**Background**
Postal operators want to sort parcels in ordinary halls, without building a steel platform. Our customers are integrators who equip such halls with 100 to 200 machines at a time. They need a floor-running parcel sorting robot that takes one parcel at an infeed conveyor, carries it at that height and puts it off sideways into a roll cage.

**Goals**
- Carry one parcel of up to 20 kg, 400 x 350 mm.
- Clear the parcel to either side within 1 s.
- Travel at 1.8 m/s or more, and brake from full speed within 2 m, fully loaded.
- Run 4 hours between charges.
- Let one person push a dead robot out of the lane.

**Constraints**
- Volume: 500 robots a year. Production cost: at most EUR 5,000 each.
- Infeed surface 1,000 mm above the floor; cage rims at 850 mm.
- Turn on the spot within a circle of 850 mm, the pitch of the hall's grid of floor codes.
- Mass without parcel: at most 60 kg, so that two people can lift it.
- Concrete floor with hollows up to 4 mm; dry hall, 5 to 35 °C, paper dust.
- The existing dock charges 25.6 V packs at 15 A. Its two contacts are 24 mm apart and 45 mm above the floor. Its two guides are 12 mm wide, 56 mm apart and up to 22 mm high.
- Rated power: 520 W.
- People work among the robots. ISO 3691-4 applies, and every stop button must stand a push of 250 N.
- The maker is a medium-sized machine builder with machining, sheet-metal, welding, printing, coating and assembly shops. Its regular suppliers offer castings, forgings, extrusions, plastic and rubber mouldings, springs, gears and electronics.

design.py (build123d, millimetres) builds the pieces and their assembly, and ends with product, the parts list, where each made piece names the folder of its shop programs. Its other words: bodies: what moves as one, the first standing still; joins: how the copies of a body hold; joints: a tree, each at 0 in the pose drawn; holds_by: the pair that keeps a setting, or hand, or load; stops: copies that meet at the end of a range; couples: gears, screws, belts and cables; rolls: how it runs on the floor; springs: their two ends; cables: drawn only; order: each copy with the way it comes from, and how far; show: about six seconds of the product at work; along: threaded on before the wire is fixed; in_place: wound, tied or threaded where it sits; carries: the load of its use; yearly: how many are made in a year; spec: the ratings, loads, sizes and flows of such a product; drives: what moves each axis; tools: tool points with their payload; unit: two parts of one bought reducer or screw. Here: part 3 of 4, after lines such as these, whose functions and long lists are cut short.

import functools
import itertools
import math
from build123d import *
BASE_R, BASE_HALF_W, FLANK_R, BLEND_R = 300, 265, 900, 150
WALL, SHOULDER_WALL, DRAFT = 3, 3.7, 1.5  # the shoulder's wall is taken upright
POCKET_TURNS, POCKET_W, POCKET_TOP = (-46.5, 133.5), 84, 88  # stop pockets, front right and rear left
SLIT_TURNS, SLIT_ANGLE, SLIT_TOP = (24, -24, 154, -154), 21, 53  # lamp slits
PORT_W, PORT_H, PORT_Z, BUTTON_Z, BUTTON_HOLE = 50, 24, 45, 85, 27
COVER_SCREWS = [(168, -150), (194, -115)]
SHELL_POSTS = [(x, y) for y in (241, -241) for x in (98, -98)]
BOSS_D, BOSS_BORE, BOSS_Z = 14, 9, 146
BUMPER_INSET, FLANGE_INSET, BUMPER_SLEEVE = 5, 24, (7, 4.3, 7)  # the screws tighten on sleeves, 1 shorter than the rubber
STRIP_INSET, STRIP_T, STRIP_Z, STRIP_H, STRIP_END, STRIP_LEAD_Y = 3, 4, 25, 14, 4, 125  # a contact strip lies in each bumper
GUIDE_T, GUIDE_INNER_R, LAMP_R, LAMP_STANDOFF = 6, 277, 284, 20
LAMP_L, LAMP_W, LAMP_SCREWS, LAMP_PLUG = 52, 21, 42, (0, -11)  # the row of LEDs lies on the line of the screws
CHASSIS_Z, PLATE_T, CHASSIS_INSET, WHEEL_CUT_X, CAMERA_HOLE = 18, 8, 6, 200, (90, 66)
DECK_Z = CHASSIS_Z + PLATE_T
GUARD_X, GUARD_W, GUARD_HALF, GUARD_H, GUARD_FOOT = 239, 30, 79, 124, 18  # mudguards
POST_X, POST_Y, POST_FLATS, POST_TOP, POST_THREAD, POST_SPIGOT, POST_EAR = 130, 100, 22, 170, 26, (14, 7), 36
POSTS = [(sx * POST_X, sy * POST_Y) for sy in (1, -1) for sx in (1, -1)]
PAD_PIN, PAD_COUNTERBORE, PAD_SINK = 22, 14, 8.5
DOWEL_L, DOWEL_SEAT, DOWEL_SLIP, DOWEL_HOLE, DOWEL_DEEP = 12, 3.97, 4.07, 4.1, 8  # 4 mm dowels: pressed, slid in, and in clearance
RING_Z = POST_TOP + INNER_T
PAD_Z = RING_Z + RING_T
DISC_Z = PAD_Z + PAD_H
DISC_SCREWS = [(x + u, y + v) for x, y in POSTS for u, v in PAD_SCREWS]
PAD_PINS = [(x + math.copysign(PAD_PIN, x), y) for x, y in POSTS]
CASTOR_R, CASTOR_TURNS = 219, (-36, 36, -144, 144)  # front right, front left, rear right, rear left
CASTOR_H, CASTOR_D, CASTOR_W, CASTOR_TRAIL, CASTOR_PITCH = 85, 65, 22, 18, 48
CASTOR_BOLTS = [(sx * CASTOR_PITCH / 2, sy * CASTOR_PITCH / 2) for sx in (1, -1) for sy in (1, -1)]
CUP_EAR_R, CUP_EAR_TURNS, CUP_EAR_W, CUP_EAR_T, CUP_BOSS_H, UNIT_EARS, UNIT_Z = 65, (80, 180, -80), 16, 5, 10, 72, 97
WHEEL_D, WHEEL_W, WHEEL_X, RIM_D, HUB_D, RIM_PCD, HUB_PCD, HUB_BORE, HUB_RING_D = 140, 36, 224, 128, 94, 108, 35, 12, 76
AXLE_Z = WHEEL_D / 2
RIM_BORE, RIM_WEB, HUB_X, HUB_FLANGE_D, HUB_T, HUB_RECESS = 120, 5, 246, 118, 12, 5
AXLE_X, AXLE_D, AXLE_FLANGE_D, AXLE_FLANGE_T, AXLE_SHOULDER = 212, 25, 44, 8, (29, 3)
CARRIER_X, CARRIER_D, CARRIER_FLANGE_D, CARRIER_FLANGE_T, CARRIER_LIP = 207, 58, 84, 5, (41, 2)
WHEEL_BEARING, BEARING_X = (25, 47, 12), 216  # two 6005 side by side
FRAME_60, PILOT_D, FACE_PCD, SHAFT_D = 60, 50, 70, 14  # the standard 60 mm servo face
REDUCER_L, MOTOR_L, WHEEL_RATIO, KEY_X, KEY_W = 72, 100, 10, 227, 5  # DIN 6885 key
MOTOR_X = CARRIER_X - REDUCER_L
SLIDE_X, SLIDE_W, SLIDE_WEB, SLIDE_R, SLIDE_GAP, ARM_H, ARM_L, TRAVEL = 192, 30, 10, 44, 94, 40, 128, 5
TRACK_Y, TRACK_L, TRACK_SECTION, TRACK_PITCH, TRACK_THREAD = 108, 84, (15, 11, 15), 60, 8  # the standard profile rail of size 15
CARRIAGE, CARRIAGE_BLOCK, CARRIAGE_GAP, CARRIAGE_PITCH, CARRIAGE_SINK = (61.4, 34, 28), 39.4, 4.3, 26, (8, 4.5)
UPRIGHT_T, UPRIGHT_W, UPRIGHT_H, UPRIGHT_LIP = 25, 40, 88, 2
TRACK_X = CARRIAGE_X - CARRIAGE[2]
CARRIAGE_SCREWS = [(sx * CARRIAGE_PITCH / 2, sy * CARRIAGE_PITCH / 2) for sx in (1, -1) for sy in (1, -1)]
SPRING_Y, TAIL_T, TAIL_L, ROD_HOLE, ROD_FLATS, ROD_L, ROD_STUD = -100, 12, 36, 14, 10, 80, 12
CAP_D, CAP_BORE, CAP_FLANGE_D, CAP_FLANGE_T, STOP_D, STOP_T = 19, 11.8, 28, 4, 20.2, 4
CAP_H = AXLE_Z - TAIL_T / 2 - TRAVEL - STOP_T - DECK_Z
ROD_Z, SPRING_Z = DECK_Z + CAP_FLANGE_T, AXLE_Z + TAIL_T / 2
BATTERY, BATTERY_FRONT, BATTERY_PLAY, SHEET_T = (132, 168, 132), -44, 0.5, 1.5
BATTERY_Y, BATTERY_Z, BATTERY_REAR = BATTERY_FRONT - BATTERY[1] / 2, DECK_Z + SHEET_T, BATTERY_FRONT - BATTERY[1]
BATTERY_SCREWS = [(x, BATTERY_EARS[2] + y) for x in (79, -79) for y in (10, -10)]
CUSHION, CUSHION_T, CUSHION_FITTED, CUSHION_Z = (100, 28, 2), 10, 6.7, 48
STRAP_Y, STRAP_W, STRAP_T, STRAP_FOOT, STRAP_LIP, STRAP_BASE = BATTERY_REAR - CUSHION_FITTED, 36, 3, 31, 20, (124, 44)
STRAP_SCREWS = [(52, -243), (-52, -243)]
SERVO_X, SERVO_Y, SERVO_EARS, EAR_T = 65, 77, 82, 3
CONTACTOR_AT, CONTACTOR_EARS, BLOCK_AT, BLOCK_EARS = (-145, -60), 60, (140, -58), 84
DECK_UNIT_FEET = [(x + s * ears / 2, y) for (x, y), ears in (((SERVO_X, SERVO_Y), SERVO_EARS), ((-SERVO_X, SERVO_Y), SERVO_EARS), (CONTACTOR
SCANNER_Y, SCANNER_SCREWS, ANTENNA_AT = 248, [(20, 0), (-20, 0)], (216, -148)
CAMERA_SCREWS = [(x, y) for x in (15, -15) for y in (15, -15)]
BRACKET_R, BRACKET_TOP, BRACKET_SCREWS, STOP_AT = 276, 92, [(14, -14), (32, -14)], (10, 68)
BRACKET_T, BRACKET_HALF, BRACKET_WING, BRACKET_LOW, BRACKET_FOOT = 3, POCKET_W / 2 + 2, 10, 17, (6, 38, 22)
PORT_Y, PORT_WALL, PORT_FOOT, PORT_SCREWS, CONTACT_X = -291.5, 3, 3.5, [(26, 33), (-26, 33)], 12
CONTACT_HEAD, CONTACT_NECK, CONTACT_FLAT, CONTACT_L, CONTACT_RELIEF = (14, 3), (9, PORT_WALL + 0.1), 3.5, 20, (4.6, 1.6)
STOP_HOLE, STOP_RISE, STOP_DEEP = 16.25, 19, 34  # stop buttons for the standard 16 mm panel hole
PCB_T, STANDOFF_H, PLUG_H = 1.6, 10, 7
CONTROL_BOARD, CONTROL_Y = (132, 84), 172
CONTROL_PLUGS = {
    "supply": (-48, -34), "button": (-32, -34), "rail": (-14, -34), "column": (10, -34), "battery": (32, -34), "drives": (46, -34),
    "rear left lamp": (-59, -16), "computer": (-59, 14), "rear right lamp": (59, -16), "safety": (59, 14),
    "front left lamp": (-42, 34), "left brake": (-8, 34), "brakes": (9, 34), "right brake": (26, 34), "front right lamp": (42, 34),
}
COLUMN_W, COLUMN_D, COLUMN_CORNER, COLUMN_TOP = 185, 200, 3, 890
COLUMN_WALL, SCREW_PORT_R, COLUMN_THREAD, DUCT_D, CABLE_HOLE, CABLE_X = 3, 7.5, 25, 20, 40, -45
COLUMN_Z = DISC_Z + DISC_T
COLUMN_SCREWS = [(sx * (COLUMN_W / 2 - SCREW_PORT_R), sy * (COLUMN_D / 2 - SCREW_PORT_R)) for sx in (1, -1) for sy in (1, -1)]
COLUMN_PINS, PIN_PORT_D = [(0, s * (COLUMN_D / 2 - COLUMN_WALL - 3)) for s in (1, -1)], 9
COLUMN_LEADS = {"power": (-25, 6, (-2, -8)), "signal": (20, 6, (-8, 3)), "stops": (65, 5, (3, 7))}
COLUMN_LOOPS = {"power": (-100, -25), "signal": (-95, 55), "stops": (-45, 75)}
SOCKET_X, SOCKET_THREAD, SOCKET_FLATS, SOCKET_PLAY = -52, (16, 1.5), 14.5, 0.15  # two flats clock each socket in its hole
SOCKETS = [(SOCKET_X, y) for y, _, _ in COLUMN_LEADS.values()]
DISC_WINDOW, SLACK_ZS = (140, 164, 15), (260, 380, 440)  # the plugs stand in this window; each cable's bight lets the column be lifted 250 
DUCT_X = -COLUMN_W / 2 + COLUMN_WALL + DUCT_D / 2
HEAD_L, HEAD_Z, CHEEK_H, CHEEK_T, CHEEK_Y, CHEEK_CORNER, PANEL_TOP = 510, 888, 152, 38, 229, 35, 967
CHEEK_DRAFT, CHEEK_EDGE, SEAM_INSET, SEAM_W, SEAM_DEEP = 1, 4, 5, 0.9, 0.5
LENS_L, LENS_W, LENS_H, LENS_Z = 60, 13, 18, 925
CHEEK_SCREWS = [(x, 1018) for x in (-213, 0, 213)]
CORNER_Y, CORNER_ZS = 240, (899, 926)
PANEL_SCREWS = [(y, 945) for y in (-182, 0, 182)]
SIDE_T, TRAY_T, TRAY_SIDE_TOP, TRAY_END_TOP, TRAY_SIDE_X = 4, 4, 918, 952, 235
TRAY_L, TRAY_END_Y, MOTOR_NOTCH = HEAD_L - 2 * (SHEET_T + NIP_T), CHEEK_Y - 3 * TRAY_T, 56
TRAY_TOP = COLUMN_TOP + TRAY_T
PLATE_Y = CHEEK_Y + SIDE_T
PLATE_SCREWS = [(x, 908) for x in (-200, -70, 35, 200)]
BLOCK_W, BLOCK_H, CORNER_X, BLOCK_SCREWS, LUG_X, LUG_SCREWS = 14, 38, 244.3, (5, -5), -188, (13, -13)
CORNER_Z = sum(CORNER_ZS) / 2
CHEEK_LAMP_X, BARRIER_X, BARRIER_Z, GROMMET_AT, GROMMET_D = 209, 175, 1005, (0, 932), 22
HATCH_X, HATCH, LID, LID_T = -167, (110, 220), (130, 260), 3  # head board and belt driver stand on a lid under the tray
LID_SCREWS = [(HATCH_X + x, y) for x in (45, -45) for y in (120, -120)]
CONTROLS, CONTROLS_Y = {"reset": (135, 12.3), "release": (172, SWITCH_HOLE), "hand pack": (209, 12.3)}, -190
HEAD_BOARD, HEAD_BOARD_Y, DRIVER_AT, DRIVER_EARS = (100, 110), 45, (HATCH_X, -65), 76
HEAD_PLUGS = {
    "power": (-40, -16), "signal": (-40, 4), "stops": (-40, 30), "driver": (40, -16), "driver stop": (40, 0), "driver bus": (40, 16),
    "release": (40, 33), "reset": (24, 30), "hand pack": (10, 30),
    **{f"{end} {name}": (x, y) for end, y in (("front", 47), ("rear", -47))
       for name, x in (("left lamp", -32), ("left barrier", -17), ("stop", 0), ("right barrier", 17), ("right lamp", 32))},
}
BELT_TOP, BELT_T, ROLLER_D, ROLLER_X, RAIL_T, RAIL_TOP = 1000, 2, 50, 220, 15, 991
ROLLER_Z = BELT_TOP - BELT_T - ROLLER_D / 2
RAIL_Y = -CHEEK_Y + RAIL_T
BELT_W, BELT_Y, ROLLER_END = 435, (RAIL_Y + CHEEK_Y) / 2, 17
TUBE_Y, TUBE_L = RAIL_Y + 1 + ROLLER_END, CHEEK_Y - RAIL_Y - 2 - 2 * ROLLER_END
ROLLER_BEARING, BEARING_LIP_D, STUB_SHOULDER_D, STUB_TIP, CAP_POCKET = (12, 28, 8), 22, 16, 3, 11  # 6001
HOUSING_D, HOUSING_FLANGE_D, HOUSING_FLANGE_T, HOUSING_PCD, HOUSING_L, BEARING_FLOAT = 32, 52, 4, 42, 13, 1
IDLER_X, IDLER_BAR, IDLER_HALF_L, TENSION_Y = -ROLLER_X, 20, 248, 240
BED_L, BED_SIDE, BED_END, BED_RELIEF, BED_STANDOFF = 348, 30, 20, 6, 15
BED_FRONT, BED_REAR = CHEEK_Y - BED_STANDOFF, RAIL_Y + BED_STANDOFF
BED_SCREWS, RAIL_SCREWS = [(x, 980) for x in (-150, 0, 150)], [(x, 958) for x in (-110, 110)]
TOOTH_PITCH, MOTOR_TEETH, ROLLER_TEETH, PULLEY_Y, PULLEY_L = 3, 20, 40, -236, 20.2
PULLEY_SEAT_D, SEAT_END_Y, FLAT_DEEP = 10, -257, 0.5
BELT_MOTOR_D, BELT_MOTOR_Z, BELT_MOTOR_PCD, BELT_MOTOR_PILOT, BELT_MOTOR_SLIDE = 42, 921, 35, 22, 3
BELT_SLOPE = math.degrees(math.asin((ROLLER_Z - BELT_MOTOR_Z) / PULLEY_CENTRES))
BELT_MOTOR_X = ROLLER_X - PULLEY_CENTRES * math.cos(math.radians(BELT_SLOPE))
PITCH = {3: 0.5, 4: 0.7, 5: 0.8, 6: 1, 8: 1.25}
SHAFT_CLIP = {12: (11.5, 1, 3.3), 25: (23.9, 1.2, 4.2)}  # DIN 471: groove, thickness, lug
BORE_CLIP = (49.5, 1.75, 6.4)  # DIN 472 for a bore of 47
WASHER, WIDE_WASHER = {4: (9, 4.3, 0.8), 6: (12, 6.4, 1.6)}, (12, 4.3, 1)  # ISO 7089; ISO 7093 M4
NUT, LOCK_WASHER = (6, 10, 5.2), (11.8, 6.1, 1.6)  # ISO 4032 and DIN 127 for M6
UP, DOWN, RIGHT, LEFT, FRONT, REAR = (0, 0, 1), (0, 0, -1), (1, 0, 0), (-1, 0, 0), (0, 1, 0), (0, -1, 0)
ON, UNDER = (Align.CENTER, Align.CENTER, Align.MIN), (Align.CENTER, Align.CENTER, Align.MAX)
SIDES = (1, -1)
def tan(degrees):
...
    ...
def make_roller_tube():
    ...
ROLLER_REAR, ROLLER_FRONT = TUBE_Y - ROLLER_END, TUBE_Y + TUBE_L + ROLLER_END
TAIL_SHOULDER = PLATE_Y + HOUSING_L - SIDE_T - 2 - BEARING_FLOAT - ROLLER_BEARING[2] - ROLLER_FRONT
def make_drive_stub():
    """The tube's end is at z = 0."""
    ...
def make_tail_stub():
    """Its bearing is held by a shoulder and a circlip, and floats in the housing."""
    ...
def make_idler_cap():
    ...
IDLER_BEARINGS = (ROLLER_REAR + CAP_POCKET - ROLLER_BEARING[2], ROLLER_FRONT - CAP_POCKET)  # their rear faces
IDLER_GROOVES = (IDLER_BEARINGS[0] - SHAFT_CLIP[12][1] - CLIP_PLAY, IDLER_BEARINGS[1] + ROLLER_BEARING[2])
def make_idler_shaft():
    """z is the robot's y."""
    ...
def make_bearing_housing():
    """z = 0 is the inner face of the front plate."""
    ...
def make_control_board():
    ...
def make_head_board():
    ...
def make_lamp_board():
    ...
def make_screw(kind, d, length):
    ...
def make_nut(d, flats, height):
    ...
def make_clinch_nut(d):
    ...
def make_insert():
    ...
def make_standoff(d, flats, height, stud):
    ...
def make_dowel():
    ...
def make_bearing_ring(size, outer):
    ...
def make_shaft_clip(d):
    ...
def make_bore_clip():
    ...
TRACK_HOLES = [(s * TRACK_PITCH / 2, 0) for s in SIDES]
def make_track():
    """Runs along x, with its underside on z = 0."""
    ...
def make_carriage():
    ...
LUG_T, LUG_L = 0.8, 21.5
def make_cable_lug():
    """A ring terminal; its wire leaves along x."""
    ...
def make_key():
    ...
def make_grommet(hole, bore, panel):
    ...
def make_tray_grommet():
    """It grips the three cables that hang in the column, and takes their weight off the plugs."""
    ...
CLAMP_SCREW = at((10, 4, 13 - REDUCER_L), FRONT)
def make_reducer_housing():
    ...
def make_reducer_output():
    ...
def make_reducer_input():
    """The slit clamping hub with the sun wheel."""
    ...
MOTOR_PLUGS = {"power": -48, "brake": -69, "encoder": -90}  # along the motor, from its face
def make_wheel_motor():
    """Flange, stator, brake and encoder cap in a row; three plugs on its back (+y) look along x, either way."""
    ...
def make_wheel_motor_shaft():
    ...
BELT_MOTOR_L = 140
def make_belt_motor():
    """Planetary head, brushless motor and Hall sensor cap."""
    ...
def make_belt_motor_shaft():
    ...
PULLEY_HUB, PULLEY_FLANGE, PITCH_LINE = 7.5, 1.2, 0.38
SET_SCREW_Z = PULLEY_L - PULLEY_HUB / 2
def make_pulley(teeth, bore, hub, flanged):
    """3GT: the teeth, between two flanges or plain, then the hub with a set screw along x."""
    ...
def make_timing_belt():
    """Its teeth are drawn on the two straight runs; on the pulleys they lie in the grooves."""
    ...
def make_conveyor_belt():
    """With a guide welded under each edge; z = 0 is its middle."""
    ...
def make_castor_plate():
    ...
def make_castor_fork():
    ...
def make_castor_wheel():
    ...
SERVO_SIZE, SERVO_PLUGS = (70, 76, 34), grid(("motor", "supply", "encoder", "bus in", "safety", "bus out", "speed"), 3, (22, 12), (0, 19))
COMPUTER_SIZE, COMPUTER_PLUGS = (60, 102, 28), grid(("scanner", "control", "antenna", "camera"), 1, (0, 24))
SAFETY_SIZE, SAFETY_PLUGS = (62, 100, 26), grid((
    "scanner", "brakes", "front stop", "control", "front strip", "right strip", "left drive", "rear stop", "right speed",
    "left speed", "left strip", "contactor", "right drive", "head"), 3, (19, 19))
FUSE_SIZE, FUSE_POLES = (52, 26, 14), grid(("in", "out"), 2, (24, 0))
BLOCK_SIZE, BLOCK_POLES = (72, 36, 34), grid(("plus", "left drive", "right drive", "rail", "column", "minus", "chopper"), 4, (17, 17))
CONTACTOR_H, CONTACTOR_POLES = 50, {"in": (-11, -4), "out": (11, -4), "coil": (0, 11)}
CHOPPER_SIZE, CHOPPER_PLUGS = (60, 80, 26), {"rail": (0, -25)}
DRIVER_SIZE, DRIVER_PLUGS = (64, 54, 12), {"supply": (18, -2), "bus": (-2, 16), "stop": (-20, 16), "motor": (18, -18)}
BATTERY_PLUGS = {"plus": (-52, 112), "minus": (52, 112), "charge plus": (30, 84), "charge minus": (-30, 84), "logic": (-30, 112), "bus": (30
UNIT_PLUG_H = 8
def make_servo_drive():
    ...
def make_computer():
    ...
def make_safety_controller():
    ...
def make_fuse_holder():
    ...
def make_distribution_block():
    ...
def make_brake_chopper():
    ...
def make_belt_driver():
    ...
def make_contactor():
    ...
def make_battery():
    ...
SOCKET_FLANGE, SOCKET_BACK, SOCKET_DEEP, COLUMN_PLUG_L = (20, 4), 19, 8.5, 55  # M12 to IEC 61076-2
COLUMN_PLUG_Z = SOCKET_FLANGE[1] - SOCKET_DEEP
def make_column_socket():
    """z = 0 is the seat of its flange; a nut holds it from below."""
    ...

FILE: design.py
def make_column_plug():
    """A straight plug: thread, knurled ring, body and gland."""
    with BuildPart() as plug:
        revolve(steps((12, SOCKET_DEEP), (20, 14), (19, 22), (15, COLUMN_PLUG_L - SOCKET_DEEP - 36)), Axis.Z)
        chamfer(rims(plug, (12, 0), (15, COLUMN_PLUG_L)), 0.6)
    return plug.part


HAND_SOCKET_NECK, HAND_SOCKET_DEEP = 14, 18.5


def make_hand_pack_socket():
    """For the standard barrel plug 5.5 x 2.5."""
    with BuildPart() as socket:
        revolve(steps((12, HAND_SOCKET_NECK), (13.8, 2), z=-HAND_SOCKET_NECK), Axis.Z)
        chamfer(rims(socket, (13.8, 2)), 0.5)
        revolve(steps((6.3, 10), z=-8), Axis.Z, mode=Mode.SUBTRACT)
        revolve(steps((2.45, 9), z=-8), Axis.Z)
        with Locations((0, 0, -HAND_SOCKET_DEEP)):
            with GridLocations(0, 4, 1, 3):
                Box(2.2, 0.4, HAND_SOCKET_DEEP - HAND_SOCKET_NECK, align=ON)
    return socket.part


TOUCH_DEEP = 18


def make_touch_button():
    with BuildPart() as button:
        revolve(steps((8, 6), (12, TOUCH_DEEP - 6), (14, 1.5), z=-TOUCH_DEEP), Axis.Z)
        chamfer(rims(button, (14, 1.5)), 0.8)
    return button.part


def make_scanner():
    with BuildPart() as scanner:
        with BuildSketch():
            RectangleRounded(50, 50, 5)
        extrude(amount=40)
        with Locations((0, 0, 40)):
            Cone(24, 21, 32, align=ON)
        fillet(scanner.edges().sort_by(Axis.Z)[-1], 3)
        with Locations(*SCANNER_SCREWS):
            Hole(1.5, 7)
    return scanner.part


CAMERA_H = 48


def make_floor_camera():
    """Hangs from z = 0: body, lens and ring light."""
    with BuildPart() as camera:
        with BuildSketch():
            RectangleRounded(40, 40, 3)
        extrude(amount=-28)
        revolve(steps((54, 10), (24, 10), z=-CAMERA_H), Axis.Z)
        revolve(steps((18, 4), z=-CAMERA_H), Axis.Z, mode=Mode.SUBTRACT)
        with Locations(*CAMERA_SCREWS):
            Hole(1.5, 7)
    return camera.part


def make_antenna():
    with BuildPart() as antenna:
        revolve(steps((6, 7), (14, 24), (9, 100), z=-7), Axis.Z)
        fillet(antenna.edges().sort_by(Axis.Z)[-1], 3)
    return antenna.part


BARRIER_L = 22


def make_light_barrier():
    """An M8 barrel whose lens is flush with the plate's inner face, z = 0."""
    with BuildPart() as barrier:
        revolve(steps((8, SIDE_T), (11, 3), (8, BARRIER_L - SIDE_T - 9), (5, 6)), Axis.Z)
    return barrier.part


def make_stop_body():
    with BuildPart() as body:
        revolve(steps((15, STOP_DEEP - 16), (16, 10), (20, 3), z=6 - STOP_DEEP), Axis.Z)
        revolve(steps((13.1, 9), z=-6), Axis.Z, mode=Mode.SUBTRACT)
        with Locations((0, 0, -STOP_DEEP)):
            Box(11, 5, 6, align=ON)  # a keyed plug of four pins, for both contacts
    return body.part


def make_stop_head():
    with BuildPart() as head:
        revolve(steps((13, STOP_RISE - 10), (30, 12), z=-2), Axis.Z)
        fillet(rims(head, (30, STOP_RISE)), 4)
        fillet(rims(head, (30, STOP_RISE - 12)), 1)
    return head.part


BUTTON_DEEP = 37


def make_button_body():
    with BuildPart() as body:
        revolve(steps((20, 14), (22, 16), (25, 2.2), z=7 - BUTTON_DEEP), Axis.Z)
        chamfer(rims(body, (25, 2.2)), 0.8)
        revolve(steps((17.1, 6), z=-3.3), Axis.Z, mode=Mode.SUBTRACT)
        with Locations((0, 0, -BUTTON_DEEP)):
            with GridLocations(6, 8, 2, 2):
                Box(2.8, 0.5, 7, align=ON)
    return body.part


def make_button_cap():
    with BuildPart() as cap:
        revolve(steps((17, 2.8), z=-0.3), Axis.Z)
    return cap.part


# ---------------------------------------------------------------- places

def on_axle(side, x):
    """On the wheels' axis at x from the middle, z outward and x forward; side 1 is the right."""
    return at((side * x, 0, AXLE_Z), (side, 0, 0), FRONT)


def upright(y):
    """For a plate drawn flat in x and z, whose underside faces forward at y."""
    return at((0, y, 0), REAR, RIGHT)


def on_roller(x, y, way=FRONT):
    return at((x, y, ROLLER_Z), way, RIGHT)


def spots(points, z, way=UP):
    return [at((x, y, z), way) for x, y in points]


def on_sides(points, y, outward=1, ends=SIDES):
    """Places (x, z) on the head's front side at y and its rear side at -y."""
    return [at((x, end * y, z), (0, outward * end, 0), RIGHT) for end in ends for x, z in points]


def on_ends(points, x, outward=1):
    """Places (y, z) on the head's right end at x and its left end at -x."""
    return [at((side * x, y, z), (outward * side, 0, 0)) for side in SIDES for y, z in points]


def round_axles(x, pcd, count, start=0, way=UP):
    return [on_axle(side, x) * place for side in SIDES for place in spots(ring_of(pcd, count, start), 0, way)]


CUPS = [Rot(Z=turn) * Pos(0, CASTOR_R, 0) for turn in CASTOR_TURNS]
CASTOR_PLATES = [place * Pos(0, 0, CASTOR_H) for place in CUPS]
CASTOR_TOPS = [Pos(x, y, CASTOR_H) * Rot(Z=90) for x, y in CASTORS]
GUIDES = [Rot(Z=turn) * Pos(0, LAMP_R, DECK_Z + LAMP_STANDOFF) for turn in SLIT_TURNS]
BASE_LAMPS = [place * Pos(0, 0, GUIDE_T + PCB_T) * Rot(Y=180) for place in GUIDES]

BRACKETS = [Rot(Z=turn) * Pos(0, BRACKET_R, DECK_Z) for turn in POCKET_TURNS]
CHEEKS = [Rot(Z=turn) * Pos(0, -CHEEK_Y, 0) for turn in (180, 0)]
CHEEK_LAMPS = [place * at((s * CHEEK_LAMP_X, -SIDE_T - STANDOFF_H, LENS_Z), REAR, RIGHT) for place in CHEEKS for s in SIDES]
LENSES = [place * at((s * (HEAD_L / 2 - 0.5), -CHEEK_T, LENS_Z), (0, 0, s), (s, 0, 0)) for place in CHEEKS for s in SIDES]
STOPS = [place * at((STOP_AT[0], 0, STOP_AT[1] - DECK_Z), FRONT) for place in BRACKETS] + [place * DIP_TILT for place in CHEEKS]
STOP_NUTS = [place * at((0, 0, -panel), DOWN) for place, panel in zip(STOPS, (BRACKET_T, BRACKET_T, WALL, WALL))]
RESET, RELEASE, HAND_PACK = spots([(x, CONTROLS_Y) for x, _ in CONTROLS.values()], COLUMN_TOP, DOWN)
BUTTON = at((0, PORT_Y, BUTTON_Z), REAR)
CONTACTS = [at((s * CONTACT_X, PORT_Y, PORT_Z), REAR, RIGHT) for s in SIDES]
CONTACT_STACK = list(itertools.accumulate((CONTACT_NECK[1], WASHER[6][2], NUT[2], LUG_T, LOCK_WASHER[2])))  # under washer, nut, lug, lock washer and second nut
CONTACT_SEATS = [[at((s * CONTACT_X, PORT_Y + y, PORT_Z), FRONT, (s * tan(25), 0, 1)) for s in SIDES] for y in CONTACT_STACK]
MOTORS = [at((s * MOTOR_X, 0, AXLE_Z), (s, 0, 0), (0, s, 0)) for s in SIDES]
REDUCERS = [place * Pos(0, 0, REDUCER_L) for place in MOTORS]
UPRIGHTS = [at((s * TRACK_X, TRACK_Y, DECK_Z), UP, (s, 0, 0)) for s in SIDES]
TRACKS = [at((s * TRACK_X, TRACK_Y, AXLE_Z), (s, 0, 0), UP) for s in SIDES]
WHEEL_BEARINGS = [on_axle(s, BEARING_X + k * WHEEL_BEARING[2]) for s in SIDES for k in (1, 0)]
CAP_TOP = ROD_Z + ROD_L + CAP_FLANGE_T
CAPS = spots(ROD_FEET, DECK_Z) + spots(ROD_FEET, CAP_TOP, DOWN)
SERVOS = [Pos(s * SERVO_X, SERVO_Y, DECK_Z) for s in SIDES]
SAFETY, COMPUTER, CHOPPER, FUSE = UNITS = [place * Pos(0, 0, UNIT_Z) for place in CUPS]
CONTACTOR, DISTRIBUTION = Pos(*CONTACTOR_AT, DECK_Z), Pos(*BLOCK_AT, DECK_Z)
PACK = Pos(0, BATTERY_Y, BATTERY_Z)
CONTROL = Pos(0, CONTROL_Y, DECK_Z + STANDOFF_H)
COLUMN_SOCKETS = dict(zip(COLUMN_LEADS, spots(SOCKETS, RING_Z)))
HEAD = Pos(HATCH_X, HEAD_BOARD_Y, COLUMN_TOP + STANDOFF_H)
DRIVER = Pos(*DRIVER_AT, COLUMN_TOP)
BOARD_POSTS = spots(CONTROL_FEET, DECK_Z) + spots(HEAD_BOARD_FEET, COLUMN_TOP) + on_sides(CHEEK_LAMP_FEET, PLATE_Y)
BED_POSTS = [[at((x, y, z), way, RIGHT) for x, z in BED_SCREWS] for y, way in ((BED_FRONT, FRONT), (BED_REAR, REAR))]
BELT_MOTOR = at((BELT_MOTOR_X, -CHEEK_Y, BELT_MOTOR_Z), REAR, RIGHT) * Rot(Z=BELT_SLOPE)
PULLEYS = [at((x, PULLEY_Y, z), REAR, UP) for x, z in ((BELT_MOTOR_X, BELT_MOTOR_Z), (ROLLER_X, ROLLER_Z))]
ROLLER_BEARINGS = [on_roller(ROLLER_X, -CHEEK_Y), on_roller(ROLLER_X, ROLLER_FRONT + TAIL_SHOULDER)] + [on_roller(IDLER_X, y) for y in IDLER_BEARINGS]
ROLLER_CLIPS = [on_roller(ROLLER_X, -CHEEK_Y, REAR), on_roller(IDLER_X, IDLER_BEARINGS[0], REAR), on_roller(IDLER_X, IDLER_GROOVES[1]), ROLLER_BEARINGS[1] * Pos(0, 0, ROLLER_BEARING[2])]
SLEEVE_TOP, PORT_SEAT = DECK_Z + BUMPER_SLEEVE[2], DECK_Z + PORT_FOOT - (PORT_SCREWS[0][1] - PORT_WALL) * tan(0.5)
TENSION_BOLT_L = 60
CORNER_SCREW_X = HEAD_L / 2 - (CORNER_Y - CHEEK_Y - 4) * tan(CHEEK_DRAFT)


if __name__ == "__main__":
    cup, guard, post, pad, guide, bracket = make_castor_cup(), make_mudguard(), make_post(), make_pad(), make_light_guide(), make_stop_bracket()
    rear_strip, contact, cable_lug, lamp, dowel = make_rear_strip(), make_charge_contact(), make_cable_lug(), make_lamp_board(), make_dowel()
    castor_plate, castor_fork, castor_wheel = make_castor_plate(), make_castor_fork(), make_castor_wheel()
    stand, track, carriage, slide = make_upright(), make_track(), make_carriage(), make_wheel_slide()
    cap, washer, spring, carrier, axle = make_spring_cap(), make_stop_washer(), make_wheel_spring(), make_bearing_carrier(), make_wheel_axle()
    hub, rim, tyre, key, bore_clip = make_wheel_hub(), make_wheel_rim(), make_tyre(), make_key(), make_bore_clip()
    reducer, reducer_output, reducer_input = make_reducer_housing(), make_reducer_output(), make_reducer_input()
    motor, motor_shaft, servo = make_wheel_motor(), make_wheel_motor_shaft(), make_servo_drive()
    cheek, lens, insert, panel, nip_guard = make_cheek(), make_cheek_lens(), make_insert(), make_end_panel(), make_nip_guard()
    corner, lug, roller, idler_cap = make_corner_block(), make_tension_lug(), make_roller_tube(), make_idler_cap()
    stop_body, stop_head, barrier = make_stop_body(), make_stop_head(), make_light_barrier()
    socket, plug = make_column_socket(), make_column_plug()
    standoff, nut = make_standoff(3, 5.5, STANDOFF_H, 6), make_nut(*NUT)

    assembly = Compound(children=[
        Pos(0, 0, CHASSIS_Z) * make_chassis_plate(),  # Chassis plate-1
        Location() * make_front_bumper(),  # Front bumper-1
        Location() * make_rear_bumper(),  # Rear bumper-1
        Location() * make_left_rear_bumper(),  # Left rear bumper-1
        Location() * make_front_strip(),  # Front contact strip-1
        *[p * rear_strip for p in (Location(), Pos(0, 0, 2 * STRIP_Z + STRIP_H) * Rot(Y=180))],  # Rear contact strip
        *[p * tube(*BUMPER_SLEEVE) for p in spots(BUMPER_SCREWS, DECK_Z)],  # Bumper sleeve
        *[p * tube(*WIDE_WASHER) for p in spots(BUMPER_SCREWS, SLEEVE_TOP)],  # Bumper washer
        *[p * make_screw("ISO7380", 4, 16) for p in spots(BUMPER_SCREWS, SLEEVE_TOP + WIDE_WASHER[2])],  # Bumper screw
        *[p * post for p in spots(POSTS, DECK_Z)],  # Post
        *[p * make_screw("ISO10642", 8, 25) for p in spots(POSTS, CHASSIS_Z, DOWN)],  # Post screw
        *[p * cup for p in CUPS],  # Castor cup
        *[p * make_screw("ISO4762", 6, 12) for p in spots(CUP_FEET, DECK_Z + CUP_EAR_T)],  # Cup screw
        *[p * castor_plate for p in CASTOR_PLATES],  # Castor plate
        *[p * castor_fork for p in CASTOR_TOPS],  # Castor fork
        *[p * castor_wheel for p in CASTOR_TOPS],  # Castor wheel
        *[p * q * make_screw("ISO4762", 6, 12) for p in CASTOR_PLATES for q in spots(CASTOR_BOLTS, -2, DOWN)],  # Castor screw
        Pos(0, 0, DECK_Z) * make_camera_pane(),  # Camera pane-1
        *[Pos(s * GUARD_X, 0, DECK_Z) * guard for s in SIDES],  # Mudguard
        *[p * make_screw("ISO7380", 4, 8) for p in spots(GUARD_FEET, DECK_Z + SHEET_T)],  # Guard screw
        *[p * stand for p in UPRIGHTS],  # Upright
        *[p * dowel for p in spots(UPRIGHT_DOWELS, DECK_Z - DOWEL_L / 2)],  # Upright dowel
        *[p * make_screw("ISO10642", 6, 20) for p in spots(UPRIGHT_FEET, CHASSIS_Z, DOWN)],  # Upright screw
        *[p * track for p in TRACKS],  # Profile rail
        *[p * q * make_screw("ISO4762", 5, 30) for p in TRACKS for q in spots(TRACK_HOLES, UPRIGHT_LIP - UPRIGHT_T, DOWN)],  # Profile rail screw
        *[p * carriage for p in TRACKS],  # Carriage
        *[p * q * make_screw("ISO4762", 4, 10) for p in TRACKS for q in spots(CARRIAGE_SCREWS, CARRIAGE[2] + SLIDE_WEB - CARRIAGE_SINK[1])],  # Carriage screw
        *[p * make_standoff(6, ROD_FLATS, ROD_L, ROD_STUD) for p in spots(ROD_FEET, ROD_Z)],  # Spring rod
        *[p * cap for p in CAPS],  # Spring cap
        *[p * Pos(0, 0, CAP_H) * washer for p in CAPS],  # Stop washer
        *[p * spring for p in spots(ROD_FEET, SPRING_Z)],  # Wheel spring
        *[p * make_screw("ISO4762", 6, 14) for p in spots(ROD_FEET, CAP_TOP)],  # Cap screw
        *[on_axle(s, SLIDE_X) * slide for s in SIDES],  # Wheel slide
        *[on_axle(s, CARRIER_X) * carrier for s in SIDES],  # Bearing carrier
        *[p * make_screw("ISO4762", 5, 25) for p in round_axles(SLIDE_X + SLIDE_W, FACE_PCD, 4, 45)],  # Carrier screw
        *[p * make_bearing_ring(WHEEL_BEARING, True) for p in WHEEL_BEARINGS],  # Wheel bearing outer ring
        *[p * make_bearing_ring(WHEEL_BEARING, False) for p in WHEEL_BEARINGS],  # Wheel bearing inner ring
        *[on_axle(s, BEARING_X - BORE_CLIP[1]) * bore_clip for s in SIDES],  # Carrier clip
        *[on_axle(s, AXLE_X) * axle for s in SIDES],  # Wheel axle
        *[on_axle(s, BEARING_X - SHAFT_CLIP[AXLE_D][1]) * make_shaft_clip(AXLE_D) for s in SIDES],  # Axle clip
        *[p * reducer for p in REDUCERS],  # Reducer housing
        *[on_axle(s, CARRIER_X) * reducer_output for s in SIDES],  # Reducer output
        *[p * reducer_input for p in REDUCERS],  # Reducer input
        *[p * CLAMP_SCREW * make_screw("ISO4762", 4, 12) for p in REDUCERS],  # Clamp screw
        *[on_axle(s, KEY_X) * at((SHAFT_D / 2 - 3, 0, 0), RIGHT, UP) * key for s in SIDES],  # Key
        *[p * motor for p in MOTORS],  # Wheel motor
        *[p * motor_shaft for p in MOTORS],  # Wheel motor shaft
        *[p * make_screw("ISO4762", 5, 16) for p in round_axles(MOTOR_X - 7, FACE_PCD, 4, 45, DOWN)],  # Motor screw
        *[on_axle(s, HUB_X) * hub for s in SIDES],  # Wheel hub
        *[p * make_screw("ISO7380", 5, 16) for p in round_axles(HUB_X + HUB_T + 1, HUB_PCD, 6)],  # Hub screw
        *[on_axle(s, WHEEL_X) * rim for s in SIDES],  # Wheel rim
        *[on_axle(s, WHEEL_X) * tyre for s in SIDES],  # Tyre
        *[p * make_screw("ISO10642", 5, 12) for p in round_axles(WHEEL_X + WHEEL_W, RIM_PCD, 6)],  # Rim screw
        Pos(0, 0, DECK_Z) * make_battery_tray(),  # Battery tray-1
        *[p * make_screw("ISO7380", 5, 10) for p in spots(BATTERY_SCREWS, BATTERY_Z)],  # Battery tray screw
        PACK * make_battery(),  # Battery-1
        Pos(0, STRAP_Y, DECK_Z) * make_battery_strap(),  # Battery strap-1
        at((0, STRAP_Y, CUSHION_Z), FRONT, RIGHT) * make_battery_cushion(),  # Battery cushion-1
        *[p * make_screw("ISO7380", 5, 10) for p in spots(STRAP_SCREWS, DECK_Z + STRAP_T)],  # Strap screw
        *[p * servo for p in SERVOS],  # Servo drive
        SAFETY * make_safety_controller(),  # Safety controller-1
        COMPUTER * make_computer(),  # Computer-1
        CHOPPER * make_brake_chopper(),  # Brake chopper-1
        FUSE * make_fuse_holder(),  # Main fuse-1
        CONTACTOR * make_contactor(),  # Contactor-1
        DISTRIBUTION * make_distribution_block(),  # Distribution block-1
        *[p * make_screw("ISO4762", 4, 10) for p in spots(DECK_UNIT_FEET, DECK_Z + EAR_T) + [p * q for p in UNITS for q in spots(CUP_BOSSES, EAR_T)]],  # Unit screw
        Pos(0, SCANNER_Y, DECK_Z) * make_scanner(),  # Laser scanner-1
        *[p * make_screw("ISO10642", 3, 12) for p in spots(SCANNER_FEET, CHASSIS_Z, DOWN)],  # Scanner screw
        Pos(*ANTENNA_AT, DECK_Z) * make_antenna(),  # Antenna-1
        *[p * make_standoff(3, 5.5, LAMP_STANDOFF, 6) for p in spots(LAMP_POSTS, DECK_Z)],  # Lamp standoff
        *[p * guide for p in GUIDES],  # Light guide
        *[p * lamp for p in BASE_LAMPS + CHEEK_LAMPS],  # Lamp board
        *[p * make_screw("ISO7380", 3, 12) for p in spots(LAMP_POSTS, DECK_Z + LAMP_STANDOFF + GUIDE_T + PCB_T)],  # Guide screw
        *[p * bracket for p in BRACKETS],  # Stop bracket
        *[p * make_screw("ISO4762", 4, 10) for p in spots(BRACKET_FEET, DECK_Z + BRACKET_T)],  # Bracket screw
        *[p * stop_body for p in STOPS],  # Stop switch
        *[p * stop_head for p in STOPS],  # Stop button
        *[p * make_nut(16, 19, 3) for p in STOP_NUTS],  # Stop nut
        Pos(0, PORT_Y, DECK_Z) * make_port_bracket(),  # Port bracket-1
        *[p * tube(*WASHER[4]) for p in spots(PORT_FEET, PORT_SEAT)],  # Port washer
        *[p * make_screw("ISO4762", 4, 12) for p in spots(PORT_FEET, PORT_SEAT + WASHER[4][2])],  # Port screw
        *[p * contact for p in CONTACTS],  # Charge contact
        *[p * tube(*WASHER[6]) for p in CONTACT_SEATS[0]],  # Contact washer
        *[p * nut for p in CONTACT_SEATS[1] + CONTACT_SEATS[4]],  # Contact nut
        *[p * cable_lug for p in CONTACT_SEATS[2]],  # Cable lug
        *[p * tube(*LOCK_WASHER) for p in CONTACT_SEATS[3]],  # Lock washer
        BUTTON * make_button_body(),  # Power switch-1
        BUTTON * make_button_cap(),  # Power button-1
        *[p * at((0, 0, -panel), DOWN) * make_nut(22, 25, 3) for p, panel in ((BUTTON, PORT_WALL), (RELEASE, TRAY_T))],  # Switch nut
        Pos(0, 0, POST_TOP) * make_inner_plate(),  # Inner plate-1
        Pos(0, 0, POST_TOP) * make_floor_camera(),  # Floor camera-1
        *[p * make_screw("ISO4762", 3, 8) for p in spots(CAMERA_SCREWS, RING_Z)],  # Camera screw
        *[p * standoff for p in BOARD_POSTS],  # Board standoff
        CONTROL * make_control_board(),  # Control board-1
        HEAD * make_head_board(),  # Head board-1
        *[p * Pos(0, 0, STANDOFF_H + PCB_T) * make_screw("ISO7380", 3, 6) for p in BOARD_POSTS],  # Board screw
        Pos(0, 0, RING_Z) * make_top_ring(),  # Top ring-1
        *[p * dowel for p in spots(PAD_PINS, RING_Z)],  # Pad dowel
        *[at((x, y, PAD_Z), UP, (x, 0, 0)) * pad for x, y in POSTS],  # Pad
        *[p * make_screw("ISO4762", 8, 30) for p in spots(POSTS, DISC_Z - PAD_SINK)],  # Pad screw
        *[p * make_standoff(4, 7, BOSS_Z - DECK_Z, 8) for p in spots(SHELL_POSTS, DECK_Z)],  # Shell standoff
        Location() * make_shell(),  # Shell-1
        Location() * make_scanner_bezel(),  # Scanner bezel-1
        *[Pos(x, y, z + WALL) * make_screw("ISO7380", 4, 10) for x, y, z in shell_bosses()],  # Shell screw
        Location() * make_antenna_cover(),  # Antenna cover-1
        *[p * make_screw("ISO7380", 4, 8) for p in spots(COVER_SCREWS, PAD_Z + WALL)],  # Cover screw
        Pos(0, 0, DISC_Z) * make_foot_disc(),  # Foot disc-1
        *[p * make_screw("ISO10642", 6, 16) for p in spots(DISC_SCREWS, COLUMN_Z)],  # Disc screw
        *[p * socket for p in COLUMN_SOCKETS.values()],  # Column socket
        *[p * make_nut(SOCKET_THREAD[0], 19, 3) for p in spots(SOCKETS, POST_TOP, DOWN)],  # Socket nut
        *[p * plug for p in spots(SOCKETS, RING_Z + COLUMN_PLUG_Z)],  # Column plug
        Pos(0, 0, COLUMN_Z) * make_column(),  # Column-1
        *[p * dowel for z in (COLUMN_Z, COLUMN_TOP) for p in spots(COLUMN_PINS, z - DOWEL_L / 2)],  # Column dowel
        *[p * make_screw("ISO7380", 8, 25) for p in spots(COLUMN_SCREWS, DISC_Z, DOWN) + spots(COLUMN_SCREWS, TRAY_TOP)],  # Column screw
        Pos(0, 0, COLUMN_TOP) * make_head_tray(),  # Head tray-1
        Pos(CABLE_X, 0, TRAY_TOP) * make_tray_grommet(),  # Tray grommet-1
        RESET * make_touch_button(),  # Reset button-1
        RELEASE * make_button_body(),  # Brake release switch-1
        RELEASE * make_button_cap(),  # Brake release button-1
        HAND_PACK * make_hand_pack_socket(),  # Hand pack socket-1
        *[p * at((0, 0, -TRAY_T), DOWN) * make_nut(12, 14, 3) for p in (RESET, HAND_PACK)],  # Button nut
        *[p * make_clinch_nut(5) for p in on_sides(PLATE_SCREWS, CHEEK_Y - TRAY_T, -1)],  # Plate nut
        *[p * make_clinch_nut(3) for p in on_ends(PANEL_SCREWS, TRAY_L / 2 - TRAY_T, -1)],  # Panel nut
        *[p * make_clinch_nut(4) for p in spots(LID_SCREWS, TRAY_TOP)],  # Lid nut
        Pos(0, 0, COLUMN_TOP - LID_T) * make_head_lid(),  # Head lid-1
        *[p * make_screw("ISO7380", 4, 10) for p in spots(LID_SCREWS, COLUMN_TOP - LID_T, DOWN)],  # Lid screw
        DRIVER * make_belt_driver(),  # Belt driver-1
        *[p * make_screw("ISO4762", 3, 6) for p in spots(DRIVER_FEET, COLUMN_TOP + EAR_T)],  # Driver screw
        upright(PLATE_Y) * make_front_plate(),  # Front plate-1
        upright(-CHEEK_Y) * make_rear_plate(),  # Rear plate-1
        *[p * make_screw("ISO7380", 5, 12) for p in on_sides(PLATE_SCREWS, PLATE_Y)],  # Plate screw
        *[p * make_grommet(GROMMET_D, 16, SIDE_T) for p in on_sides([GROMMET_AT], PLATE_Y)],  # Side grommet
        *[p * barrier for p in on_sides(BARRIERS, CHEEK_Y)],  # Light barrier
        *[Pos(s * CORNER_X, end * CORNER_Y, CORNER_Z) * corner for end in SIDES for s in SIDES],  # Corner block
        *[Pos(LUG_X, end * TENSION_Y, ROLLER_Z) * lug for end in SIDES],  # Tension lug
        *[p * make_screw("ISO10642", 4, 12) for p in on_sides(BLOCK_FEET, CHEEK_Y, -1)],  # Block screw
        upright(RAIL_Y) * make_rail(),  # Rail-1
        *[p * make_screw("ISO7380", 4, 16) for p in on_sides(RAIL_SCREWS, PLATE_Y, ends=[-1])],  # Rail screw
        Pos(0, 0, BED_Z) * make_slider_bed(),  # Slider bed-1
        *[p * at((0, 0, -SHEET_T), DOWN) * make_clinch_nut(4) for row in BED_POSTS for p in row],  # Bed nut
        *[p * make_standoff(4, 7, BED_STANDOFF, 8) for row in BED_POSTS for p in row],  # Bed standoff
        *[p * make_screw("ISO7380", 4, 10) for p in on_sides(BED_SCREWS, PLATE_Y, ends=[1])],  # Front bed screw
        *[p * make_screw("ISO7380", 4, 25) for p in on_sides(BED_SCREWS, PLATE_Y, ends=[-1])],  # Rear bed screw
        *[on_roller(x, TUBE_Y) * roller for x in (ROLLER_X, IDLER_X)],  # Roller tube
        at((ROLLER_X, TUBE_Y, ROLLER_Z), REAR, UP) * make_drive_stub(),  # Drive stub-1
        on_roller(ROLLER_X, TUBE_Y + TUBE_L) * make_tail_stub(),  # Tail stub-1
        *[p * idler_cap for p in (on_roller(IDLER_X, TUBE_Y, REAR), on_roller(IDLER_X, TUBE_Y + TUBE_L))],  # Idler cap
        on_roller(IDLER_X, 0) * make_idler_shaft(),  # Idler shaft-1
        *[p * make_bearing_ring(ROLLER_BEARING, True) for p in ROLLER_BEARINGS],  # Roller bearing outer ring
        *[p * make_bearing_ring(ROLLER_BEARING, False) for p in ROLLER_BEARINGS],  # Roller bearing inner ring
        *[p * make_shaft_clip(12) for p in ROLLER_CLIPS],  # Roller clip
        on_roller(ROLLER_X, CHEEK_Y) * make_bearing_housing(),  # Bearing housing-1
        *[p * make_screw("ISO4762", 3, 8) for p in on_sides(HOUSING_FEET, PLATE_Y + HOUSING_FLANGE_T, ends=[1])],  # Housing screw
        *[at((IDLER_X + TENSION_BOLT_L - 6, end * TENSION_Y, ROLLER_Z), RIGHT, UP) * make_screw("ISO4017", 6, TENSION_BOLT_L) for end in SIDES],  # Tension bolt

        *[at((LUG_X + s * BLOCK_W / 2, end * TENSION_Y, ROLLER_Z), (s, 0, 0), UP) * nut for end in SIDES for s in SIDES],  # Tension nut
        upright(BELT_Y) * Pos((ROLLER_X + IDLER_X) / 2, ROLLER_Z) * make_conveyor_belt(),  # Conveyor belt-1
        BELT_MOTOR * make_belt_motor(),  # Belt motor-1
        at((BELT_MOTOR_X, -CHEEK_Y, BELT_MOTOR_Z), REAR, UP) * make_belt_motor_shaft(),  # Belt motor shaft-1
        *[p * make_screw("ISO7380", 4, 10) for p in on_sides(BELT_MOTOR_FEET, PLATE_Y, ends=[-1])],  # Belt motor screw
        PULLEYS[0] * make_pulley(MOTOR_TEETH, 8, 18, flanged=True),  # Motor pulley-1
        PULLEYS[1] * make_pulley(ROLLER_TEETH, PULLEY_SEAT_D, 28, flanged=False),  # Roller pulley-1
        *[p * at((d / 2 - FLAT_DEEP + 6, 0, SET_SCREW_Z), RIGHT) * make_screw("ISO4026", 4, 6) for p, d in zip(PULLEYS, (8, PULLEY_SEAT_D))],  # Set screw
        BELT_MOTOR * Pos(0, 0, -PULLEY_Y - CHEEK_Y + (PULLEY_L - PULLEY_HUB) / 2) * make_timing_belt(),  # Timing belt-1
        *[p * cheek for p in CHEEKS],  # Cheek
        *[p * lens for p in LENSES],  # Cheek lens
        *[p * insert for p in on_sides(CHEEK_SCREWS, PLATE_Y, -1)],  # Cheek insert
        *[p * make_screw("ISO7380", 4, 12) for p in on_sides(CHEEK_SCREWS, CHEEK_Y, -1)],  # Cheek screw
        *[p * make_screw("ISO7380", 4, 12) for p in on_ends([(end * CORNER_Y, z) for end in SIDES for z in CORNER_ZS], CORNER_SCREW_X)],  # Corner screw
        *[at((s * TRAY_L / 2, 0, 0), (s, 0, 0), (0, s, 0)) * nip_guard for s in SIDES],  # Nip guard
        *[Rot(Z=turn) * Pos(HEAD_L / 2, 0, 0) * panel for turn in (0, 180)],  # End panel
        *[p * make_screw("ISO7380", 3, 12) for p in on_ends(PANEL_SCREWS, HEAD_L / 2)],  # Panel screw
    ])


# ---------------------------------------------------------------- the product

def made(name, material, finish, **words):
    return {name: {"folder": name.lower().replace(" ", "_"), "material": material, "finish": finish, **words}}


def bought(names, what, finish=None, grams=None, **words):
    """One bought article, under the names of its uses."""
    details = {key: value for key, value in (("finish", finish), ("grams", grams)) if value}
    return {name: {"bought": what, **details, **words} for name in names.split(", ")}


def thread(male, d, start, end, pitch=None):
    return {"male": male, "d": d, "pitch": pitch or PITCH[d], "from": list(start), "to": list(end)}


def taps(points, d, z0, z1):
    return [thread(False, d, (x, y, z0), (x, y, z1)) for x, y in points]


def standoff_threads(d, height, stud):
    return [thread(True, d, (0, 0, -1.5 * PITCH[d]), (0, 0, -stud)), *taps([(0, 0)], d, height, height - 2 * d)]


def copies(name, first, last=None):
    return [f"{name}-{k}" for k in range(first, (last or first) + 1)]


def share(name, each, k):
    """The k-th lot of a piece's copies, counted from 1."""
    return copies(name, each * (k - 1) + 1, each * k)


def put(way, travel, *lots):
    return {"put": [name for lot in lots for name in ([lot] if isinstance(lot, str) else lot)], "from": list(way), "travel": travel}


def aside(name, first, *later):
    """A group that is built on the bench, starting from its first copy."""
    return {"group": name, "steps": [{"put": [first] if isinstance(first, str) else first}, *later]}


def point(place, x=0, y=0, z=0):
    return tuple((place * Pos(x, y, z)).position)


def way_of(place, sign=1):
    return tuple(place.z_axis.direction * sign)


def hinge(name, on, place, **words):
    return {"name": name, "type": "hinge", "on": on, "moves": name, "at": list(point(place)), "axis": list(way_of(place)), **words}


def cable(d, colour, *corners, first="frame"):
    """A cable along straight runs, with a bend of 3.2 diameters at each corner; its first run lies on the body named."""
    line = [Vector(p) for p in corners]
    ways = [(b - a).normalized() for a, b in zip(line, line[1:])]
    marks = [(line[0], ways[0])]
    for corner, a, b in zip(line[1:], ways, ways[1:]):
        reach = 3.2 * d * tan(a.get_angle(b) / 2)
        marks += [(corner - a * reach, a), (corner + b * reach, b)]
    marks.append((line[-1], ways[-1]))
    through = [[first if k == 0 else "frame", [round(v, 2) for v in p], [round(v, 4) for v in w]] for k, (p, w) in enumerate(marks)]
    return {"d": d, "finish": f"{colour} rubber", "through": through}


def mouths(place, plugs, z):
    return {name: place * Pos(x, y, z) for name, (x, y) in plugs.items()}


# Where each cable leaves, along the z axis of its place
PLUGS = {
    "battery": {name: PACK * at((x, -BATTERY[1] / 2 - UNIT_PLUG_H, z), REAR) for name, (x, z) in BATTERY_PLUGS.items()},
    **{unit: mouths(place, plugs, height + UNIT_PLUG_H) for unit, place, plugs, height in (
        ("fuse", FUSE, FUSE_POLES, FUSE_SIZE[2]), ("contactor", CONTACTOR, CONTACTOR_POLES, CONTACTOR_H), ("block", DISTRIBUTION, BLOCK_POLES, BLOCK_SIZE[2]),
        ("chopper", CHOPPER, CHOPPER_PLUGS, CHOPPER_SIZE[2]), ("safety", SAFETY, SAFETY_PLUGS, SAFETY_SIZE[2]), ("computer", COMPUTER, COMPUTER_PLUGS, COMPUTER_SIZE[2]),
        ("right drive", SERVOS[0], SERVO_PLUGS, SERVO_SIZE[2]), ("left drive", SERVOS[1], SERVO_PLUGS, SERVO_SIZE[2]), ("driver", DRIVER, DRIVER_PLUGS, DRIVER_SIZE[2]))},
    "control": mouths(CONTROL, CONTROL_PLUGS, PCB_T + PLUG_H),
    "head": mouths(HEAD, HEAD_PLUGS, PCB_T + PLUG_H),
    **{f"{hand} slide": {name: at((s * (MOTOR_X + along), 12, AXLE_Z + FRAME_60 / 2 + 4), FRONT) for name, along in MOTOR_PLUGS.items()} for s, hand in zip(SIDES, ("right", "left"))},
    "socket": {name: place * at((0, 0, -SOCKET_BACK), DOWN) for name, place in COLUMN_SOCKETS.items()},
    "column": {name: place * Pos(0, 0, COLUMN_PLUG_Z + COLUMN_PLUG_L) for name, place in COLUMN_SOCKETS.items()},
    "lamp": {name: place * Pos(*LAMP_PLUG, PCB_T + PLUG_H) for name, place in zip(
        ("front left", "front right", "rear left", "rear right", "front cheek left", "front cheek right", "rear cheek right", "rear cheek left"), BASE_LAMPS + CHEEK_LAMPS)},
    "stop": {name: place * at((0, 0, -STOP_DEEP), DOWN) for name, place in zip(("front", "rear", "front cheek", "rear cheek"), STOPS)},
    "button": {name: place * at((0, 0, -deep), DOWN) for name, place, deep in (
        ("power", BUTTON * Pos(3, 4), BUTTON_DEEP), ("release", RELEASE * Pos(3, 4), BUTTON_DEEP), ("reset", RESET, TOUCH_DEEP), ("hand pack", HAND_PACK, HAND_SOCKET_DEEP))},
    "strip": {name: at((s * (BASE_HALF_W - FLANK_R - STRIP_INSET + math.sqrt(FLANK_R**2 - STRIP_LEAD_Y**2)), end * STRIP_LEAD_Y, FLANGE_TOP + 3), (-s, 0, 0))
              for name, s, end in (("front", 1, 1), ("right", 1, -1), ("left", -1, -1))},
    "contact": {name: place * at((LUG_L, 0, 2), RIGHT) for name, place in zip(("plus", "minus"), CONTACT_SEATS[2])},
    "scanner": {name: at((s * 25, SCANNER_Y, DECK_Z + 20), (s, 0, 0)) for name, s in zip(("field", "data"), SIDES)},
    "camera": {"data": at((0, 20, POST_TOP - 20), FRONT)},
    "antenna": {"feed": at((ANTENNA_AT[0] - 7, ANTENNA_AT[1], DECK_Z + 18), LEFT)},
    "belt motor": {"lead": at((BELT_MOTOR_X - BELT_MOTOR_D / 2, BELT_MOTOR_L - CHEEK_Y - 22, BELT_MOTOR_Z), LEFT)},
}


def lead(d, colour, start, *way):
    """A cable from plug to plug, each given as (unit, plug, straight length in front of it), by way of corners."""
    *corners, end = way
    first, last = [[point(PLUGS[unit][plug], z=z) for z in (0, run)] for unit, plug, run in (start, end)]
    return cable(d, colour, *first, *corners, *last[::-1], first=start[0] if start[0].endswith("slide") else "frame")


def base_cables():
    return [
        # Power, and the charging contacts
        lead(6, "red", ("battery", "plus", 18), (-82, -242, 140), ("fuse", "in", 21)),
        lead(6, "red", ("fuse", "out", 21), (-140, -142, 140), ("contactor", "in", 13)),
        lead(6, "red", ("contactor", "out", 21), (-62, -38, 105), (61, -37, 104), ("block", "plus", 14)),
        lead(6, "black", ("battery", "minus", 21), (65, -241, 106), (83, -146, 89), ("block", "minus", 21)),
        lead(7, "black", ("block", "right drive", 42), (70, 108, 109), ("right drive", "supply", 3)),
        lead(7, "black", ("block", "left drive", 12), (92, -6, 126), (-35, 92, 104), ("left drive", "supply", 13)),
        lead(6, "black", ("block", "column", 7), (77, -40, 131), ("socket", "power", 19)),
        lead(5, "black", ("block", "chopper", 6), (148, -115, 149), ("chopper", "rail", 18)),
        lead(3, "red", ("contact", "plus", 6), ("battery", "charge plus", 5)),
        lead(3, "black", ("contact", "minus", 6), ("battery", "charge minus", 5)),
        # From each motor; the bends take up the slide's travel
        lead(7, "orange", ("right slide", "power", 7), ("right drive", "motor", 39)),
        lead(5, "green", ("right slide", "encoder", 4), (68, 82, 115), ("right drive", "encoder", 7)),
        lead(4, "grey", ("right slide", "brake", 32), ("control", "right brake", 18)),
        lead(7, "orange", ("left slide", "power", 17), ("left drive", "motor", 44)),
        lead(5, "green", ("left slide", "encoder", 24), ("left drive", "encoder", 43)),
        lead(4, "grey", ("left slide", "brake", 3), ("control", "left brake", 18)),
        # Control board and computer
        lead(4, "black", ("battery", "logic", 18), (-71, -224, 113), (-78, 86, 110), ("control", "supply", 16)),
        lead(4, "violet", ("battery", "bus", 14), (33, -234, 166), (33, 39, 165), ("control", "battery", 6)),
        lead(4, "grey", ("button", "power", 11), (-70, -215, 118), (-79, 90, 116), ("control", "button", 7)),
        lead(3, "black", ("block", "rail", 5), (144, -27, 116), (37, 74, 115), ("control", "rail", 26)),
        lead(6, "grey", ("control", "column", 22), ("socket", "signal", 24)),
        lead(4, "violet", ("control", "drives", 6), (56, 115, 82), ("right drive", "bus in", 14)),
        lead(4, "violet", ("right drive", "bus out", 14), (-10, 75, 82), ("left drive", "bus in", 14)),
        lead(4, "grey", ("control", "computer", 4), (-104, 187, 147), ("computer", "control", 14)),
        lead(4, "grey", ("control", "safety", 4), (104, 196, 145), ("safety", "control", 14)),
        lead(2.5, "blue", ("control", "front left lamp", 12), (-102, 235, 36), ("lamp", "front left", 9)),
        lead(2.5, "blue", ("control", "front right lamp", 12), (102, 235, 36), ("lamp", "front right", 9)),
        lead(2.5, "blue", ("control", "rear left lamp", 5), (-84, 84, 119), (-81, -17, 120), (-73, -207, 54), ("lamp", "rear left", 13)),
        lead(2.5, "blue", ("control", "rear right lamp", 6), (60, 61, 128), (70, 3, 128), (72, -209, 52), ("lamp", "rear right", 12)),
        lead(4, "grey", ("computer", "scanner", 14), (-133, 216, 147), ("scanner", "data", 7)),
        lead(4, "grey", ("computer", "camera", 17), ("camera", "data", 6)),
        lead(3, "black", ("computer", "antenna", 19), (28, 33, 154), ("antenna", "feed", 6)),
        # Safety controller
        lead(5, "yellow", ("safety", "head", 18), ("socket", "stops", 18)),
        lead(3.5, "yellow", ("safety", "front stop", 13), (169, 160, 144), ("stop", "front", 13)),
        lead(3.5, "yellow", ("safety", "rear stop", 34), (-122, -58, 115), ("stop", "rear", 3)),
        lead(4, "yellow", ("safety", "scanner", 14), (118, 228, 145), ("scanner", "field", 7)),
        lead(3, "yellow", ("safety", "front strip", 11), (151, 176, 142), ("strip", "front", 7)),
        lead(3, "yellow", ("safety", "right strip", 13), (217, -76, 104), ("strip", "right", 8)),
        lead(3, "yellow", ("safety", "left strip", 9), (60, 126, 167), (-222, -85, 92), ("strip", "left", 8)),
        lead(4, "yellow", ("safety", "brakes", 19), (47, 212, 112), ("control", "brakes", 12)),
        lead(3.5, "green", ("safety", "right speed", 20), (90, 60, 99), ("right drive", "speed", 8)),
        lead(3.5, "green", ("safety", "left speed", 14), (-59, 94, 109), ("left drive", "speed", 5)),
        lead(4, "yellow", ("safety", "contactor", 14), (-97, -25, 136), ("contactor", "coil", 6)),
        lead(4, "yellow", ("safety", "right drive", 14), (84, 140, 145), ("right drive", "safety", 35)),
        lead(4, "yellow", ("safety", "left drive", 17), ("left drive", "safety", 36)),
    ]


def column_cables():
    """From the plugs through a bight into the duct's mouth, one above the other, and out again to the tray's grommet; their loops there let the lid down."""
    cables, mouth, level, (trough, crest, free) = [], (DUCT_X + DUCT_D, 0), GROMMET_AT[1] + 6, SLACK_ZS
    for k, (name, colour, seat) in enumerate(zip(("signal", "stops", "power"), ("grey", "yellow", "black"), ring_of(9, 3, 120))):
        (y, d, (u, v)), (*_, z), rise = COLUMN_LEADS[name], point(PLUGS["head"][name]), 30 + 60 * k
        duct, low, high = (DUCT_X + seat[0], seat[1]), free + rise / 2, COLUMN_TOP - rise
        bight = (0, y, crest), (0, y, trough), (-SOCKET_X, y, trough), (-SOCKET_X, y, low - 20)
        corners = (*mouth, low + 20), (*duct, low + 80), (*duct, high - 80), (*mouth, high - 30), (CABLE_X + u, v, high), (CABLE_X + u, v, level)
        cables.append(lead(d, colour, ("column", name, crest - point(PLUGS["column"][name])[2]), *bight, *corners, (*COLUMN_LOOPS[name], level), ("head", name, level - z)))
    return cables


def head_cables():
    return [
        lead(5, "black", ("head", "driver", 19), (-149, -28, 928), ("driver", "supply", 18)),
        lead(4, "violet", ("head", "driver bus", 15), (-144, -4, 924), ("driver", "bus", 14)),
        lead(3, "yellow", ("head", "driver stop", 10), ("driver", "stop", 10)),
        lead(5, "orange", ("driver", "motor", 27), ("belt motor", "lead", 3)),
        # To the controls under the tray, round a corner that lets the lid down
        lead(4, "yellow", ("head", "release", 14), (169, 78, 912), (169, -110, 912), (169, -155, 940), ("button", "release", 13)),
        lead(2.5, "grey", ("head", "reset", 9), (-110, 68, 917), (135, 68, 905), (135, -140, 918), ("button", "reset", 10)),
        lead(3, "black", ("head", "hand pack", 11), (-125, 89, 919), (209, 88, 906), (209, -140, 920), ("button", "hand pack", 11)),
    ]


def cheek_cables(e, end):
    """Five leads run from the head board round a corner, which gives them slack, and through a side plate's grommet; they fan out inside the cheek's outer wall."""
    lane, seats, cables = e * (CHEEK_Y + CHEEK_T - 6.5), ring_of(9, 5, 90), []
    for k, (name, seat) in enumerate(zip(("left lamp", "left barrier", "stop", "right barrier", "right lamp"), (2, 1, 0, 4, 3))):
        hand, s, plug = name.split()[0], -1 if k < 2 else 1, point(PLUGS["head"][f"{end} {name}"])
        if name == "stop":
            d, colour, tail = 3.5, "yellow", [point(PLUGS["stop"][f"{end} cheek"], z=z) for z in (16, 0)]
        elif name.endswith("lamp"):
            lamp = [point(PLUGS["lamp"][f"{end} cheek {hand}"], z=z) for z in (8.9, 0)]
            d, colour, tail = 2.5, "blue", [(s * 40, lane, lamp[0][2]), *lamp]
        else:
            d, colour, tail = 2.5, "grey", [(s * BARRIER_X, y, BARRIER_Z) for y in (lane, e * (CHEEK_Y + BARRIER_L))]
        x, y, z = GROMMET_AT[0] + seats[seat][0], e * (200 - 6 * k), GROMMET_AT[1] + seats[seat][1]
        cables.append(cable(d, colour, plug, (*plug[:2], z), (plug[0], y, z), (x, y, z), (x, lane, z), *tail))
    return cables
